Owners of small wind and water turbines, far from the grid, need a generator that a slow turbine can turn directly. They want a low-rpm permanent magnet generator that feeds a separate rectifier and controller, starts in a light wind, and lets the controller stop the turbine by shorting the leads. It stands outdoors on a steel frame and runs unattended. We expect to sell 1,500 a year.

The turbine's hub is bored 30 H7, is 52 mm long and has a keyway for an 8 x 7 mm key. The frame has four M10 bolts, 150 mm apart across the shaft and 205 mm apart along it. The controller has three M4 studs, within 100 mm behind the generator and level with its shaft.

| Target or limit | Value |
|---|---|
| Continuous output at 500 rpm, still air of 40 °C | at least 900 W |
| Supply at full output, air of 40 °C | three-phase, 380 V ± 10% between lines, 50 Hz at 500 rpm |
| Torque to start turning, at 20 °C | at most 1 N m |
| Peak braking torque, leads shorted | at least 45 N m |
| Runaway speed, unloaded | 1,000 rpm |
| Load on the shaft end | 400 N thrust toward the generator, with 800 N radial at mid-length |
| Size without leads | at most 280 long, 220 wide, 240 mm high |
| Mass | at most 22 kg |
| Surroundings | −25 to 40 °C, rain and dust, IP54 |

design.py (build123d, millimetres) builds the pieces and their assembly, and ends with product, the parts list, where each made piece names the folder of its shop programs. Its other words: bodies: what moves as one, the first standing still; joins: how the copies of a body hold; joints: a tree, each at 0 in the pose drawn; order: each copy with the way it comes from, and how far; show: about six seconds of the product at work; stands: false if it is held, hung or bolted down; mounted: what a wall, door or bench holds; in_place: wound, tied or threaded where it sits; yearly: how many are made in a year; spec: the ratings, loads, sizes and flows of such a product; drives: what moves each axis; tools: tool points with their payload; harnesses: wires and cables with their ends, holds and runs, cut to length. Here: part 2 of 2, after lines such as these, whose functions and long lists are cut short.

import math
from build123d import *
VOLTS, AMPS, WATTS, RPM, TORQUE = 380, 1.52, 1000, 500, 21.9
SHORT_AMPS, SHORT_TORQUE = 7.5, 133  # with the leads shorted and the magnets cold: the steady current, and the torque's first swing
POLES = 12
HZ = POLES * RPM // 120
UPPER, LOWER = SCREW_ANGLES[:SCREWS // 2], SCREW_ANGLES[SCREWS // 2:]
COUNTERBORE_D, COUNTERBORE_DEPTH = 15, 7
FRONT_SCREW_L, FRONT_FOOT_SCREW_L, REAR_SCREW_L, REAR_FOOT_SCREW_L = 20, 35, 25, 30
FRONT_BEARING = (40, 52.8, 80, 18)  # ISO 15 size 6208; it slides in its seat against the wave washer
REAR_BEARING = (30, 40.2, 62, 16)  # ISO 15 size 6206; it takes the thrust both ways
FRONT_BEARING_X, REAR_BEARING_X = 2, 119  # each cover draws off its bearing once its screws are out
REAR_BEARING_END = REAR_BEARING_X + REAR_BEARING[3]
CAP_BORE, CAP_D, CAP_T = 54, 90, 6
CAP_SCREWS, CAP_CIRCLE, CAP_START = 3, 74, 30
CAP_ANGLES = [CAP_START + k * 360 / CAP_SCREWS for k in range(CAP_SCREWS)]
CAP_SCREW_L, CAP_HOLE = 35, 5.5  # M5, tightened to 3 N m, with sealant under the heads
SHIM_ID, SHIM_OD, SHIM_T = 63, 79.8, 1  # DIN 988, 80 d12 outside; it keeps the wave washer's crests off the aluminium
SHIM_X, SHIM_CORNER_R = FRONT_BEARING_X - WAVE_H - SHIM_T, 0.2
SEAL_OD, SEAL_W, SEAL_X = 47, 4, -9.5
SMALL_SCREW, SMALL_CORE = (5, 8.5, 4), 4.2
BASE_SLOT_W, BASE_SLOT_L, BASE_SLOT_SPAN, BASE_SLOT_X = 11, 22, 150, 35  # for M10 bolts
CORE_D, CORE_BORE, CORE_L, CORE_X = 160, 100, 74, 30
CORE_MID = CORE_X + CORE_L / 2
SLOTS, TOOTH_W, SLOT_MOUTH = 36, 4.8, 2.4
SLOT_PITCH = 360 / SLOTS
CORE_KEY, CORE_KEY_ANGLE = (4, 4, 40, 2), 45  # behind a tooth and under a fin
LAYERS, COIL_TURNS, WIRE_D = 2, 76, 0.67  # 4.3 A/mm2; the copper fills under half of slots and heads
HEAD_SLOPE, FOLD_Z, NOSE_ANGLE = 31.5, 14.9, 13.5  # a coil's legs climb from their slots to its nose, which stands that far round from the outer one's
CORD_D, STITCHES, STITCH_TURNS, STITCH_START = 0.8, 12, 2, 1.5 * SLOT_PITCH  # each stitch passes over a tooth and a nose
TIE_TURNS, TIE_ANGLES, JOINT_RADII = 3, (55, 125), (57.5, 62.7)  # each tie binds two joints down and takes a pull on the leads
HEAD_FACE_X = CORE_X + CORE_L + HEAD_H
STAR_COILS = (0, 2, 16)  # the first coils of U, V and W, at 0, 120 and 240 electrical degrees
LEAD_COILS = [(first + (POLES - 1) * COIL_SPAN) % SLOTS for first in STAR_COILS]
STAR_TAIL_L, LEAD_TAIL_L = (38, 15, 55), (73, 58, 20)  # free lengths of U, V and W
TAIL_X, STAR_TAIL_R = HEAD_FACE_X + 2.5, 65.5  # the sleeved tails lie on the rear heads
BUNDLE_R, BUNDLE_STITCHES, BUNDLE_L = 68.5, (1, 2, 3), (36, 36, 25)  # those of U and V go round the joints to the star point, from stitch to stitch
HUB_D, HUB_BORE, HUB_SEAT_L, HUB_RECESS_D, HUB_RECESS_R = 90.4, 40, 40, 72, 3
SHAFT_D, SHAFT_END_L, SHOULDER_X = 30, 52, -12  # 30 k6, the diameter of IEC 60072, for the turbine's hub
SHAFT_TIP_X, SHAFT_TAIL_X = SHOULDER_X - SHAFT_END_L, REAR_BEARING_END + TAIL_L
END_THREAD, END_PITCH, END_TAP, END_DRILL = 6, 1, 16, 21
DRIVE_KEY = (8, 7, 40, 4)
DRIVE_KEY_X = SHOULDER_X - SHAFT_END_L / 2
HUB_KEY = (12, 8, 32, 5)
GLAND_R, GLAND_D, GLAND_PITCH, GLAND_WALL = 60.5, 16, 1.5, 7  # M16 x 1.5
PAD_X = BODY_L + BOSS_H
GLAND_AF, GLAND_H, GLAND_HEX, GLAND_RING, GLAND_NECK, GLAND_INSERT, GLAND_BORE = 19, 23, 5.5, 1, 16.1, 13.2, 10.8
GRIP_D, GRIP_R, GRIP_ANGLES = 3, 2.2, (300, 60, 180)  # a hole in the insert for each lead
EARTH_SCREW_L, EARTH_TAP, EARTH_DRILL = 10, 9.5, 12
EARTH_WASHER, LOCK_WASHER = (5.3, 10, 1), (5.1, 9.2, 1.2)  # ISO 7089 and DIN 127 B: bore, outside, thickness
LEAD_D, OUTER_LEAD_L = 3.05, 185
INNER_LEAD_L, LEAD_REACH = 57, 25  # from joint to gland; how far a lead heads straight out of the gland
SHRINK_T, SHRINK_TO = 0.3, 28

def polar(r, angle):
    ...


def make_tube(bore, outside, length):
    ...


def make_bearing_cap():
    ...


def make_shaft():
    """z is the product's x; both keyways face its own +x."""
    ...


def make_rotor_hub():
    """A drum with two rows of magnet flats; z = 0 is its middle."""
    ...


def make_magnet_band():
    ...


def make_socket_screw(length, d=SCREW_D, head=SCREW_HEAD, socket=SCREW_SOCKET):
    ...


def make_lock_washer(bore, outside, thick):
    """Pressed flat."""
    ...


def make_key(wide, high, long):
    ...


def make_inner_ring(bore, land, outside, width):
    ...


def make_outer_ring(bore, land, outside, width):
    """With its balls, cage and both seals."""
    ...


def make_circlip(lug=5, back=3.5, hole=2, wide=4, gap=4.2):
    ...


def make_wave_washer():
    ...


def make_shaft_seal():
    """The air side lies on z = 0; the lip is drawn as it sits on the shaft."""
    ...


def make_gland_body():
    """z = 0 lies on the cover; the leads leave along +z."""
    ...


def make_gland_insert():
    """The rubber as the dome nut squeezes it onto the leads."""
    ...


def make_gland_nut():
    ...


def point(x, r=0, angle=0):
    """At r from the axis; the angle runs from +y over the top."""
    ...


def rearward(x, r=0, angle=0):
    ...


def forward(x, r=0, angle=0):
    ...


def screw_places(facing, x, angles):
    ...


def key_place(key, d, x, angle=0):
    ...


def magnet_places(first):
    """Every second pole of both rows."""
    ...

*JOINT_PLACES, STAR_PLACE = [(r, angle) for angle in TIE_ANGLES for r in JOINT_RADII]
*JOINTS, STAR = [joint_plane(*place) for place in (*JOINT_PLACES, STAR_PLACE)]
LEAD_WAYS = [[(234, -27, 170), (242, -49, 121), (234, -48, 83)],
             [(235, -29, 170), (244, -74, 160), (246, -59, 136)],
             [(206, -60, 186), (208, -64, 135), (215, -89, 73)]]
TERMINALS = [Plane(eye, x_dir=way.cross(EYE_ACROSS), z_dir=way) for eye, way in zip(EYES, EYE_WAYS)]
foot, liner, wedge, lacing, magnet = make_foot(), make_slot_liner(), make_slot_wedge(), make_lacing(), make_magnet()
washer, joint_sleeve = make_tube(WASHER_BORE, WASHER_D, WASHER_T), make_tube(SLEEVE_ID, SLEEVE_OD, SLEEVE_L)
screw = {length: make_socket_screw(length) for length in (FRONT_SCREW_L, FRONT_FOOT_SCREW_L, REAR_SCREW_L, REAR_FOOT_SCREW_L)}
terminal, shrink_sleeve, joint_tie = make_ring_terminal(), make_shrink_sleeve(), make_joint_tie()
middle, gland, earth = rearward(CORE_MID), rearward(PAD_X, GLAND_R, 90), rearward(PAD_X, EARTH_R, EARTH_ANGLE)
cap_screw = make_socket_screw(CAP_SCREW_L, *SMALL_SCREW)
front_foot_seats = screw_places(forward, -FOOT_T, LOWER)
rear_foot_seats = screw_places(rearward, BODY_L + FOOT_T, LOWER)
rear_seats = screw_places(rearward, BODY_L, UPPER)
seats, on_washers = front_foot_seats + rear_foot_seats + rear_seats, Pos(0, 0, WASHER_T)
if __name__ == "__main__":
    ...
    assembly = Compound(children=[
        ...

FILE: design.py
        rearward(0) * make_shaft(),  # Shaft-1
        key_place(DRIVE_KEY, SHAFT_D, DRIVE_KEY_X) * make_key(*DRIVE_KEY[:3]),  # Drive key-1
        key_place(HUB_KEY, HUB_BORE, CORE_MID) * make_key(*HUB_KEY[:3]),  # Hub key-1
        middle * make_rotor_hub(),  # Rotor hub-1
        *[place * magnet for place in magnet_places(0)],  # North magnet
        *[place * magnet for place in magnet_places(1)],  # South magnet
        rearward(CORE_X) * make_magnet_band(),  # Magnet band-1
        rearward(FRONT_BEARING_X) * make_inner_ring(*FRONT_BEARING),  # Front bearing inner ring-1
        rearward(FRONT_BEARING_X) * make_outer_ring(*FRONT_BEARING),  # Front bearing outer ring-1
        rearward(REAR_BEARING_X) * make_inner_ring(*REAR_BEARING),  # Rear bearing inner ring-1
        rearward(REAR_BEARING_X) * make_outer_ring(*REAR_BEARING),  # Rear bearing outer ring-1
        rearward(REAR_BEARING_END) * make_circlip(),  # Circlip-1
        rearward(REAR_BEARING_X - CAP_T) * make_bearing_cap(),  # Bearing cap-1
        *[rearward(PAD_X, CAP_CIRCLE / 2, angle) * cap_screw for angle in CAP_ANGLES],  # Cap screw
        rearward(SHIM_X + SHIM_T) * make_wave_washer(),  # Wave washer-1
        rearward(SHIM_X) * make_tube(SHIM_ID, SHIM_OD, SHIM_T),  # Shim ring-1
        rearward(SEAL_X) * make_shaft_seal(),  # Shaft seal-1
        *[place * screw[FRONT_SCREW_L] for place in screw_places(forward, COUNTERBORE_DEPTH, UPPER)],  # Front cover screw
        *[place * on_washers * screw[FRONT_FOOT_SCREW_L] for place in front_foot_seats],  # Front foot screw
        *[place * on_washers * screw[REAR_FOOT_SCREW_L] for place in rear_foot_seats],  # Rear foot screw
        *[place * on_washers * screw[REAR_SCREW_L] for place in rear_seats],  # Rear cover screw
        *[place * washer for place in seats],  # Washer
        gland * make_tube(GLAND_D + 0.2, GLAND_AF, GLAND_RING),  # Gland sealing ring-1
        gland * make_gland_body(),  # Gland body-1
        gland * make_gland_insert(),  # Gland insert-1
        gland * make_gland_nut(),  # Gland nut-1
        earth * make_tube(*EARTH_WASHER),  # Earth washer-1
        earth * Pos(0, 0, EARTH_WASHER[2]) * make_lock_washer(*LOCK_WASHER),  # Earth lock washer-1
        earth * Pos(0, 0, EARTH_WASHER[2] + LOCK_WASHER[2]) * make_socket_screw(EARTH_SCREW_L, *SMALL_SCREW),  # Earth screw-1
        *[Location(plane) * terminal for plane in TERMINALS],  # Ring terminal
        *[Location(plane) * shrink_sleeve for plane in TERMINALS],  # Shrink sleeve
    ])


def copies(name, last, first=1):
    return [f"{name}-{k}" for k in range(first, last + 1)]


def put(names, way, travel):
    return {"put": names, "from": way, "travel": travel}


def screw_steps(name, first_washer, way):
    """Four screws, each on a washer."""
    return [put(copies("Washer", first_washer + 3, first_washer), way, 20), put(copies(name, 4), way, 50)]


FRONT, REAR, FAR = [-1, 0, 0], [1, 0, 0], [0, 1, 0]
LEAD_WIRE = "1.5 mm2 silicone brown 600 V"
TAIL_WIRE = "AWG22 PTFE white"
WHITE = "#ece8e2 paint"
WINDINGS = [f"Winding {phase}-1" for phase in "UVW"]
MAGNETS = copies("North magnet", POLES) + copies("South magnet", POLES)
COVER_SCREWS = [name for end in ("Front", "Rear") for kind in ("cover", "foot") for name in copies(f"{end} {kind} screw", 4)]
COILS = [WINDINGS[2 * k % 3] for k in range(SLOTS)]  # the phase of each slot, and of the coil that starts in it
SEPARATORS = copies("Front phase separator", SLOTS) + copies("Rear phase separator", SLOTS)
CORD = {"bought": "polyester lacing cord 0.8 mm, class F", "material": "polyester cord", "finish": "white plastic"}
GLAND = "three-hole cable gland M16 x 1.5, 3 x 3 mm, nylon, IP68"


def round_to(coil, angle):
    """Degrees from that coil's nose to the angle, the short way round."""
    return math.remainder(angle - NOSE_ANGLE - coil * SLOT_PITCH, 360)


def tail(coil, r, angle):
    """Where a phase's wire rises from that coil's nose, heading for the angle."""
    turn = round_to(coil, angle)
    return {"on": COILS[coil], "by": "lead", "at": point(HEAD_FACE_X + WIRE_D, r, angle - turn),
            "out": [0.3, *polar(1, angle - turn + math.copysign(90, turn))]}


def along_heads(coil, r, angle):
    """The noses that it passes on its way."""
    turn = round_to(coil, angle)
    return [point(TAIL_X, r, angle - turn + math.copysign(k * SLOT_PITCH, turn)) for k in range(1, round(abs(turn) / SLOT_PITCH) - 1)]


def star_point():
    stitches = [STITCH_START + k * 360 / STITCHES for k in BUNDLE_STITCHES]
    ways = [(STAR_TAIL_R, stitches[0]), (STAR_TAIL_R, stitches[0]), STAR_PLACE]
    # The lacing takes the tails in, and the varnish bonds them; here they lie on it
    holds = {f"stitch {k}": {"by": "glue", "on": "Lacing cord-2", "at": point(TAIL_X, BUNDLE_R, angle), "along": [0, *polar(1, angle + 90)]}
             for k, angle in enumerate(stitches, 1)}
    stops = [*holds, "star"]
    return {"name": "Star point", "after": "Lacing cord-2",
            "ends": {**{f"{phase}2": tail(coil, *way) for phase, coil, way in zip("UVW", STAR_COILS, ways)},
                     "star": {"by": "splice", "at": list(STAR.origin), "along": list(STAR.z_dir)}},
            "holds": holds,
            "runs": [*[[f"{phase}2", length, *along_heads(coil, *way), stop]
                       for phase, length, coil, way, stop in zip("UVW", STAR_TAIL_L, STAR_COILS, ways, (stops[0], stops[0], "star"))],
                     *[list(run) for run in zip(stops, BUNDLE_L, stops[1:])]],
            "wires": [["N", f"{phase}2.1", "star.1", TAIL_WIRE, AMPS] for phase in "UVW"]}


def lead(k):
    phase, joint, terminal = "UVW"[k], JOINTS[k], TERMINALS[k]
    grip = Vector(point(PAD_X + GLAND_H / 2, GLAND_R, 90)) + Vector(0, *polar(GRIP_R, GRIP_ANGLES[k]))
    mouth, sleeve = grip + Vector(REAR) * GLAND_H / 2, terminal.offset(SHRINK_TO).origin
    throat = grip + Vector(FRONT) * (GLAND_H / 2 + GLAND_WALL)
    way = Bezier(mouth, mouth + Vector(REAR) * LEAD_REACH, *LEAD_WAYS[k], sleeve)
    return {"name": f"Lead {phase}", "after": "Joint sleeve-4",
            "ends": {"coil": tail(LEAD_COILS[k], *JOINT_PLACES[k]),
                     "joint": {"by": "splice", "at": list(joint.origin), "along": list(joint.z_dir)},
                     "eye": {"on": f"Ring terminal-{k + 1}", "drawn": f"Shrink sleeve-{k + 1}", "by": "ring M4", "fitted_in_place": True,
                             "at": list(sleeve), "out": list(terminal.z_dir), "after": f"Shrink sleeve-{k + 1}"}},
            "holds": {"gland": {"by": "Gland insert-1", "at": list(grip), "along": REAR, "after": "@rotor"}},
            "runs": [["coil", LEAD_TAIL_L[k], *along_heads(LEAD_COILS[k], *JOINT_PLACES[k]), "joint"], ["joint", INNER_LEAD_L, list(throat), "gland"],
                     {"via": ["gland", OUTER_LEAD_L, *[list(way @ (step / 16)) for step in range(16)], "eye"], "dressed": True}],
            "wires": [[phase, "coil.1", "joint.1", TAIL_WIRE, AMPS], [phase, "joint.1", "eye.1", LEAD_WIRE, AMPS]]}


product = {
    "name": "Low-speed permanent magnet generator, 1 kW, 380 V",
    "yearly": 1500,
    "pieces": {
        "Housing": {"folder": "housing", "material": "aluminium 6063-T6", "finish": WHITE},
        "Front cover": {"folder": "front_cover", "material": "aluminium A356", "finish": WHITE},
        "Rear cover": {"folder": "rear_cover", "material": "aluminium A356", "finish": WHITE},
        "Foot": {"folder": "foot", "material": "mild steel S235", "finish": WHITE},
        "Stator core": {"folder": "stator_core", "material": "electrical steel M400-50A", "finish": "dark grey steel"},
        "Core key": {"bought": "parallel key DIN6885 A 4 x 4 x 40, steel C45", "material": "steel C45", "finish": "bright steel", "grams": 4.9},
        "Slot liner": {"folder": "slot_liner", "material": "aramid paper", "finish": "#efe6cf plastic"},
        "Layer strip": {"folder": "layer_strip", "material": "aramid paper", "finish": "#efe6cf plastic"},
        "Slot cap": {"folder": "slot_cap", "material": "aramid paper", "finish": "#efe6cf plastic"},
        "Slot wedge": {"folder": "slot_wedge", "material": "pultruded GRP", "finish": "#b9b46a plastic"},
        **{f"Winding {phase}": {"folder": "winding", "material": "copper winding", "finish": "copper"} for phase in "UVW"},
        **{f"{kind} phase separator": {"folder": f"{kind.lower()}_phase_separator", "material": "aramid paper", "finish": "#efe6cf plastic"}
           for kind in ("Inner", "Front", "Rear")},
        "Lacing cord": {**CORD, "grams": 1.7},
        "Joint tie": {**CORD, "grams": 0.1},
        "Joint sleeve": {"bought": "silicone glass braid sleeving, 4 kV, 18 long", "material": "silicone", "finish": "#b39b6d plastic", "grams": 0.2},
        "Shaft": {"folder": "shaft", "material": "steel C45", "finish": "steel"},
        "Drive key": {"bought": "parallel key DIN6885 A 8 x 7 x 40, steel C45", "material": "steel C45", "finish": "bright steel", "grams": 16.8},
        "Hub key": {"bought": "parallel key DIN6885 A 12 x 8 x 32, steel C45", "material": "steel C45", "finish": "bright steel", "grams": 22},
        "Rotor hub": {"folder": "rotor_hub", "material": "mild steel S235", "finish": "dark grey steel"},
        "North magnet": {"folder": "magnet", "material": "magnet NdFeB", "finish": "nickel"},
        "South magnet": {"folder": "magnet", "material": "magnet NdFeB", "finish": "nickel"},
        "Magnet band": {"folder": "magnet_band", "material": "insulation winding", "finish": "#c9bd7c plastic"},
        **{f"Front bearing {ring} ring": {"bought": "BEARING 6208"} for ring in ("inner", "outer")},  # 6208-2RS
        **{f"Rear bearing {ring} ring": {"bought": "BEARING 6206"} for ring in ("inner", "outer")},  # 6206-2RS
        "Circlip": {"bought": "shaft circlip DIN 471 30 x 1.5, groove 28.6 x 1.6", "material": "spring steel", "finish": "blackened spring steel", "grams": 3.2},
        "Bearing cap": {"folder": "bearing_cap", "material": "mild steel S235", "finish": "zinc steel"},
        "Cap screw": {"bought": f"ISO4762 M5x{CAP_SCREW_L}", "finish": "dark grey steel"},
        "Wave washer": {"bought": "wave spring washer for bearing 6208, 79.6 x 68 x 0.9, 160 N", "material": "spring steel", "finish": "bright steel", "grams": 9.5},
        "Shim ring": {"bought": "shim ring 63 x 80 x 1, steel, DIN 988", "material": "steel strip, cold rolled", "finish": "steel", "grams": 14.8},
        "Shaft seal": {"bought": "rotary shaft seal 40 x 47 x 4, nbr", "material": "rubber NBR", "finish": "black rubber", "grams": 4},
        "Front cover screw": {"bought": f"ISO4762 M8x{FRONT_SCREW_L}", "finish": "dark grey steel"},
        "Front foot screw": {"bought": f"ISO4762 M8x{FRONT_FOOT_SCREW_L}", "finish": "dark grey steel"},
        "Rear foot screw": {"bought": f"ISO4762 M8x{REAR_FOOT_SCREW_L}", "finish": "dark grey steel"},
        "Rear cover screw": {"bought": f"ISO4762 M8x{REAR_SCREW_L}", "finish": "dark grey steel"},
        "Washer": {"bought": "ISO7089 M8", "finish": "dark grey steel"},
        "Gland sealing ring": {"bought": GLAND, "material": "rubber", "finish": "black rubber", "grams": 0.1},
        "Gland body": {"bought": GLAND, "material": "PA6", "finish": "black plastic", "grams": 3.3,
                       "threads": [{"male": True, "d": GLAND_D, "pitch": GLAND_PITCH, "from": [0, 0, GLAND_RING], "to": [0, 0, -GLAND_WALL]}]},
        "Gland insert": {"bought": GLAND, "material": "rubber", "finish": "black rubber", "grams": 1.6},
        "Gland nut": {"bought": GLAND, "material": "PA6", "finish": "black plastic", "grams": 2.1},
        "Earth washer": {"bought": "ISO7089 M5"},
        "Earth lock washer": {"bought": "spring lock washer M5, DIN 127 B, 5.1 x 9.2 x 1.2", "material": "spring steel", "finish": "zinc steel", "grams": 0.4},
        "Earth screw": {"bought": f"ISO4762 M5x{EARTH_SCREW_L}", "finish": "zinc steel"},
        "Ring terminal": {"bought": "crimp ring terminal DIN 46234, M4, 1.5 mm2", "material": "copper, tinned", "finish": "tin", "grams": 0.7},
        "Shrink sleeve": {"bought": "heat-shrink sleeve 4.8 / 2.4, 22 long", "material": "TPE", "finish": "black rubber", "grams": 0.1},
    },
    "bodies": {
        "frame": ["Housing-1"],
        "rotor": ["Shaft-1", "Drive key-1", "Hub key-1", "Rotor hub-1", *MAGNETS, "Magnet band-1", "Front bearing inner ring-1", "Rear bearing inner ring-1",
                  "Circlip-1"],
    },
    "joins": [
        ["Stator core-1", "Housing-1", "press"],  # shrunk in
        *[[name, "Housing-1", "glue"] for name in COVER_SCREWS],  # thread lock, which seals and lets a key undo them
        *[[name, "Bearing cap-1", "glue"] for name in copies("Cap screw", CAP_SCREWS)],  # the same
        ["Core key-1", "Stator core-1", "glue"],  # epoxy; the spigots keep it from sliding out
        # In the stator, glue is the baked varnish
        *[[name, "Stator core-1", "glue"] for name in copies("Slot liner", SLOTS) + copies("Slot wedge", SLOTS)],
        *[[winding, name, "glue"] for winding, name in zip(COILS, copies("Slot liner", SLOTS))],
        *[[name, winding, "glue"] for kind in ("Layer strip", "Slot cap") for name, winding in zip(copies(kind, SLOTS), COILS)],
        *[[name, winding, "glue"] for name, winding in zip(SEPARATORS, 2 * COILS)],
        *[[name, winding, "glue"] for name in copies("Inner phase separator", 2) for winding in WINDINGS],
        *[[name, winding, "glue"] for name in copies("Lacing cord", 2) for winding in WINDINGS[:2]],
        *[[name, COILS[round((angle - NOSE_ANGLE) / SLOT_PITCH)], "glue"] for name, angle in zip(copies("Joint tie", 2), TIE_ANGLES)],
        *[[tie, name, "tie"] for tie, name in zip(sorted(2 * copies("Joint tie", 2)), copies("Joint sleeve", 4))],
        *[[name, "Shaft-1", "press"] for name in ("Rotor hub-1", "Drive key-1", "Hub key-1", "Front bearing inner ring-1", "Rear bearing inner ring-1")],
        *[[name, "Rotor hub-1", "glue"] for name in MAGNETS],  # epoxy
        *[["Magnet band-1", name, "glue"] for name in MAGNETS],
        ["Shaft seal-1", "Front cover-1", "press"],
        ["Circlip-1", "Shaft-1", "snap"],
        *[[sleeve, terminal, "press"] for sleeve, terminal in zip(copies("Shrink sleeve", 3), copies("Ring terminal", 3))],  # shrunk on
    ],
    "joints": [{"name": "rotor", "type": "hinge", "on": "frame", "moves": "rotor", "at": point(CORE_MID), "axis": REAR}],
    # There is no motor: a turbine turns the shaft. This is the torque with which the stator holds it back, at its peak with shorted leads
    "drives": [{"joint": "rotor", "by": ["Stator core-1", "Rotor hub-1"], "rated": TORQUE, "peak": SHORT_TORQUE, "speed": 6 * RPM, "brake": False}],
    "tools": [{"on": "Shaft-1", "at": point(DRIVE_KEY_X), "payload_kg": 20}],  # the turbine's hub and blades
    "stands": False,
    "mounted": copies("Foot", 2),
    "order": [
        {"group": "stator", "steps": [
            {"put": ["Stator core-1"]},
            put(copies("Slot liner", SLOTS), REAR, 90),
            # The coils are wound on formers and fed through the slots' mouths one after another, astride the hoops; here phase by phase
            *[{"put": [name], "in_place": "wound"} for name in WINDINGS],
            # Each paper U is pinched through the slot's mouth as soon as its layer is in; here after all the coils
            *[{"put": copies(kind, SLOTS), "in_place": "threaded"} for kind in ("Layer strip", "Slot cap")],
            put(copies("Slot wedge", SLOTS), REAR, 110),
            {"put": copies("Inner phase separator", 2), "in_place": "wound"},
            *[{"put": SEPARATORS[k::SLOTS], "in_place": "threaded"} for k in range(SLOTS)],  # tucked between the coils before the heads are pressed
            *[put([name], REAR, 20) for name in copies("Joint sleeve", 4)],  # slid along the wires over the brazed joints
            {"put": copies("Lacing cord", 2), "in_place": "tied"},
            {"put": copies("Joint tie", 2), "in_place": "tied"},
            put(["Core key-1"], [0, *polar(1, CORE_KEY_ANGLE)], 20),
        ]},
        {"group": "front end", "steps": [
            {"put": ["Front cover-1"]},
            put(["Shim ring-1"], REAR, 40),
            put(["Wave washer-1"], REAR, 40),  # grease keeps both on the seat's floor
        ]},
        {"group": "rear end", "steps": [
            {"put": ["Rear cover-1"]},
            put(["Gland sealing ring-1", "Gland body-1", "Gland insert-1", "Gland nut-1"], REAR, 20),
        ]},
        {"group": "rotor", "steps": [
            {"put": ["Shaft-1"]},
            put(["Hub key-1"], FAR, 20),
            put(["Rotor hub-1"], REAR, 120),
            *[put([name], list(Plane(place).x_dir), 20) for name, place in zip(MAGNETS, magnet_places(0) + magnet_places(1))],
            {"put": ["Magnet band-1"], "in_place": "wound"},
            put(["Front bearing inner ring-1", "Front bearing outer ring-1"], FRONT, 100),
            put(["Bearing cap-1"], REAR, 40),
            put(["Rear bearing inner ring-1", "Rear bearing outer ring-1"], REAR, 30),
            put(["Circlip-1"], REAR, 20),
            put(["@rear end"], REAR, 40),
            put(copies("Cap screw", CAP_SCREWS), REAR, 50),
        ]},
        {"put": ["Housing-1"]},
        put(["@stator"], REAR, 130),  # the key enters its groove at the mouth of the bore
        # The magnets pull sideways with up to 1 kN, so a screw press lets the rotor in, or pushes it out, guided at both ends all the way:
        # a long sleeve on the shaft end runs in a bush on the open front, and the rear cover slides on guide rods in the housing's tapped holes
        put(["@rotor"], REAR, 210),
        *screw_steps("Rear cover screw", 9, REAR),
        put(["@front end"], FRONT, 100),  # it waits on the sleeve, which comes off only once the cover is home
        put(copies("Front cover screw", 4), FRONT, 40),
        put(["Shaft seal-1"], FRONT, 70),
        put(["Foot-1"], FRONT, 40),
        *screw_steps("Front foot screw", 1, FRONT),
        put(["Foot-2"], REAR, 40),
        *screw_steps("Rear foot screw", 5, REAR),
        put(["Drive key-1"], FAR, 20),
        put(["Earth washer-1"], REAR, 20),
        put(["Earth lock washer-1"], REAR, 20),
        put(["Earth screw-1"], REAR, 20),
        put(copies("Ring terminal", 3), REAR, 20),  # crimped on once the leads are through the gland and their sleeves
        *[put([name], list(plane.z_dir), 20) for name, plane in zip(copies("Shrink sleeve", 3), TERMINALS)],
    ],
    # Source: the three windings in star, 380 V and 1.52 A. Each phase starts at the star point and ends at a sleeved joint with its lead.
    # The leads go through the gland to ring terminals for the controller, which stands apart with the overload protection and the dump load.
    # The installer's earth goes on the earth screw; the bare joint faces and the cover screws bond the rest of the frame.
    "harnesses": [star_point(), *[lead(k) for k in range(3)]],
    "show": [{"move": {"rotor": 180}, "seconds": 2}, {"move": {"rotor": 1440}, "seconds": 4, "steady": True}],
    "spec": {
        "grams": 18000,
        "volts": VOLTS, "amps": AMPS, "watts": WATTS, "hz": HZ, "ka": SHORT_AMPS / 1000, "bil_kv": 4, "watts_lost": 140, "cooling": "IC410", "ip": "IP54",
        "swap": {"pull": [0, 0, 1], "grip": "Housing-1", "release": "four M10 bolts in the feet", "live": False, "tools": True},
        "loads": [{"joint": "rotor", "newton_metres": SHORT_TORQUE},
                  {"on": "Shaft-1", "newtons": 400, "way": REAR, "at": point(SHAFT_TIP_X)},  # the turbine's thrust
                  {"on": "Shaft-1", "newtons": 800, "way": [0, 0, -1], "at": point(DRIVE_KEY_X)}],  # its weight, or a belt's pull
        "mates": [["Gland body-1", "gland M16"], *[[name, "lug M4"] for name in copies("Ring terminal", 3)],
                  *[[name, f"holes {BASE_SLOT_SPAN}"] for name in copies("Foot", 2)], ["Shaft-1", f"shaft end {SHAFT_D} k6 x {SHAFT_END_L}"],
                  ["Shaft-1", f"M{END_THREAD}"]],
    },
}
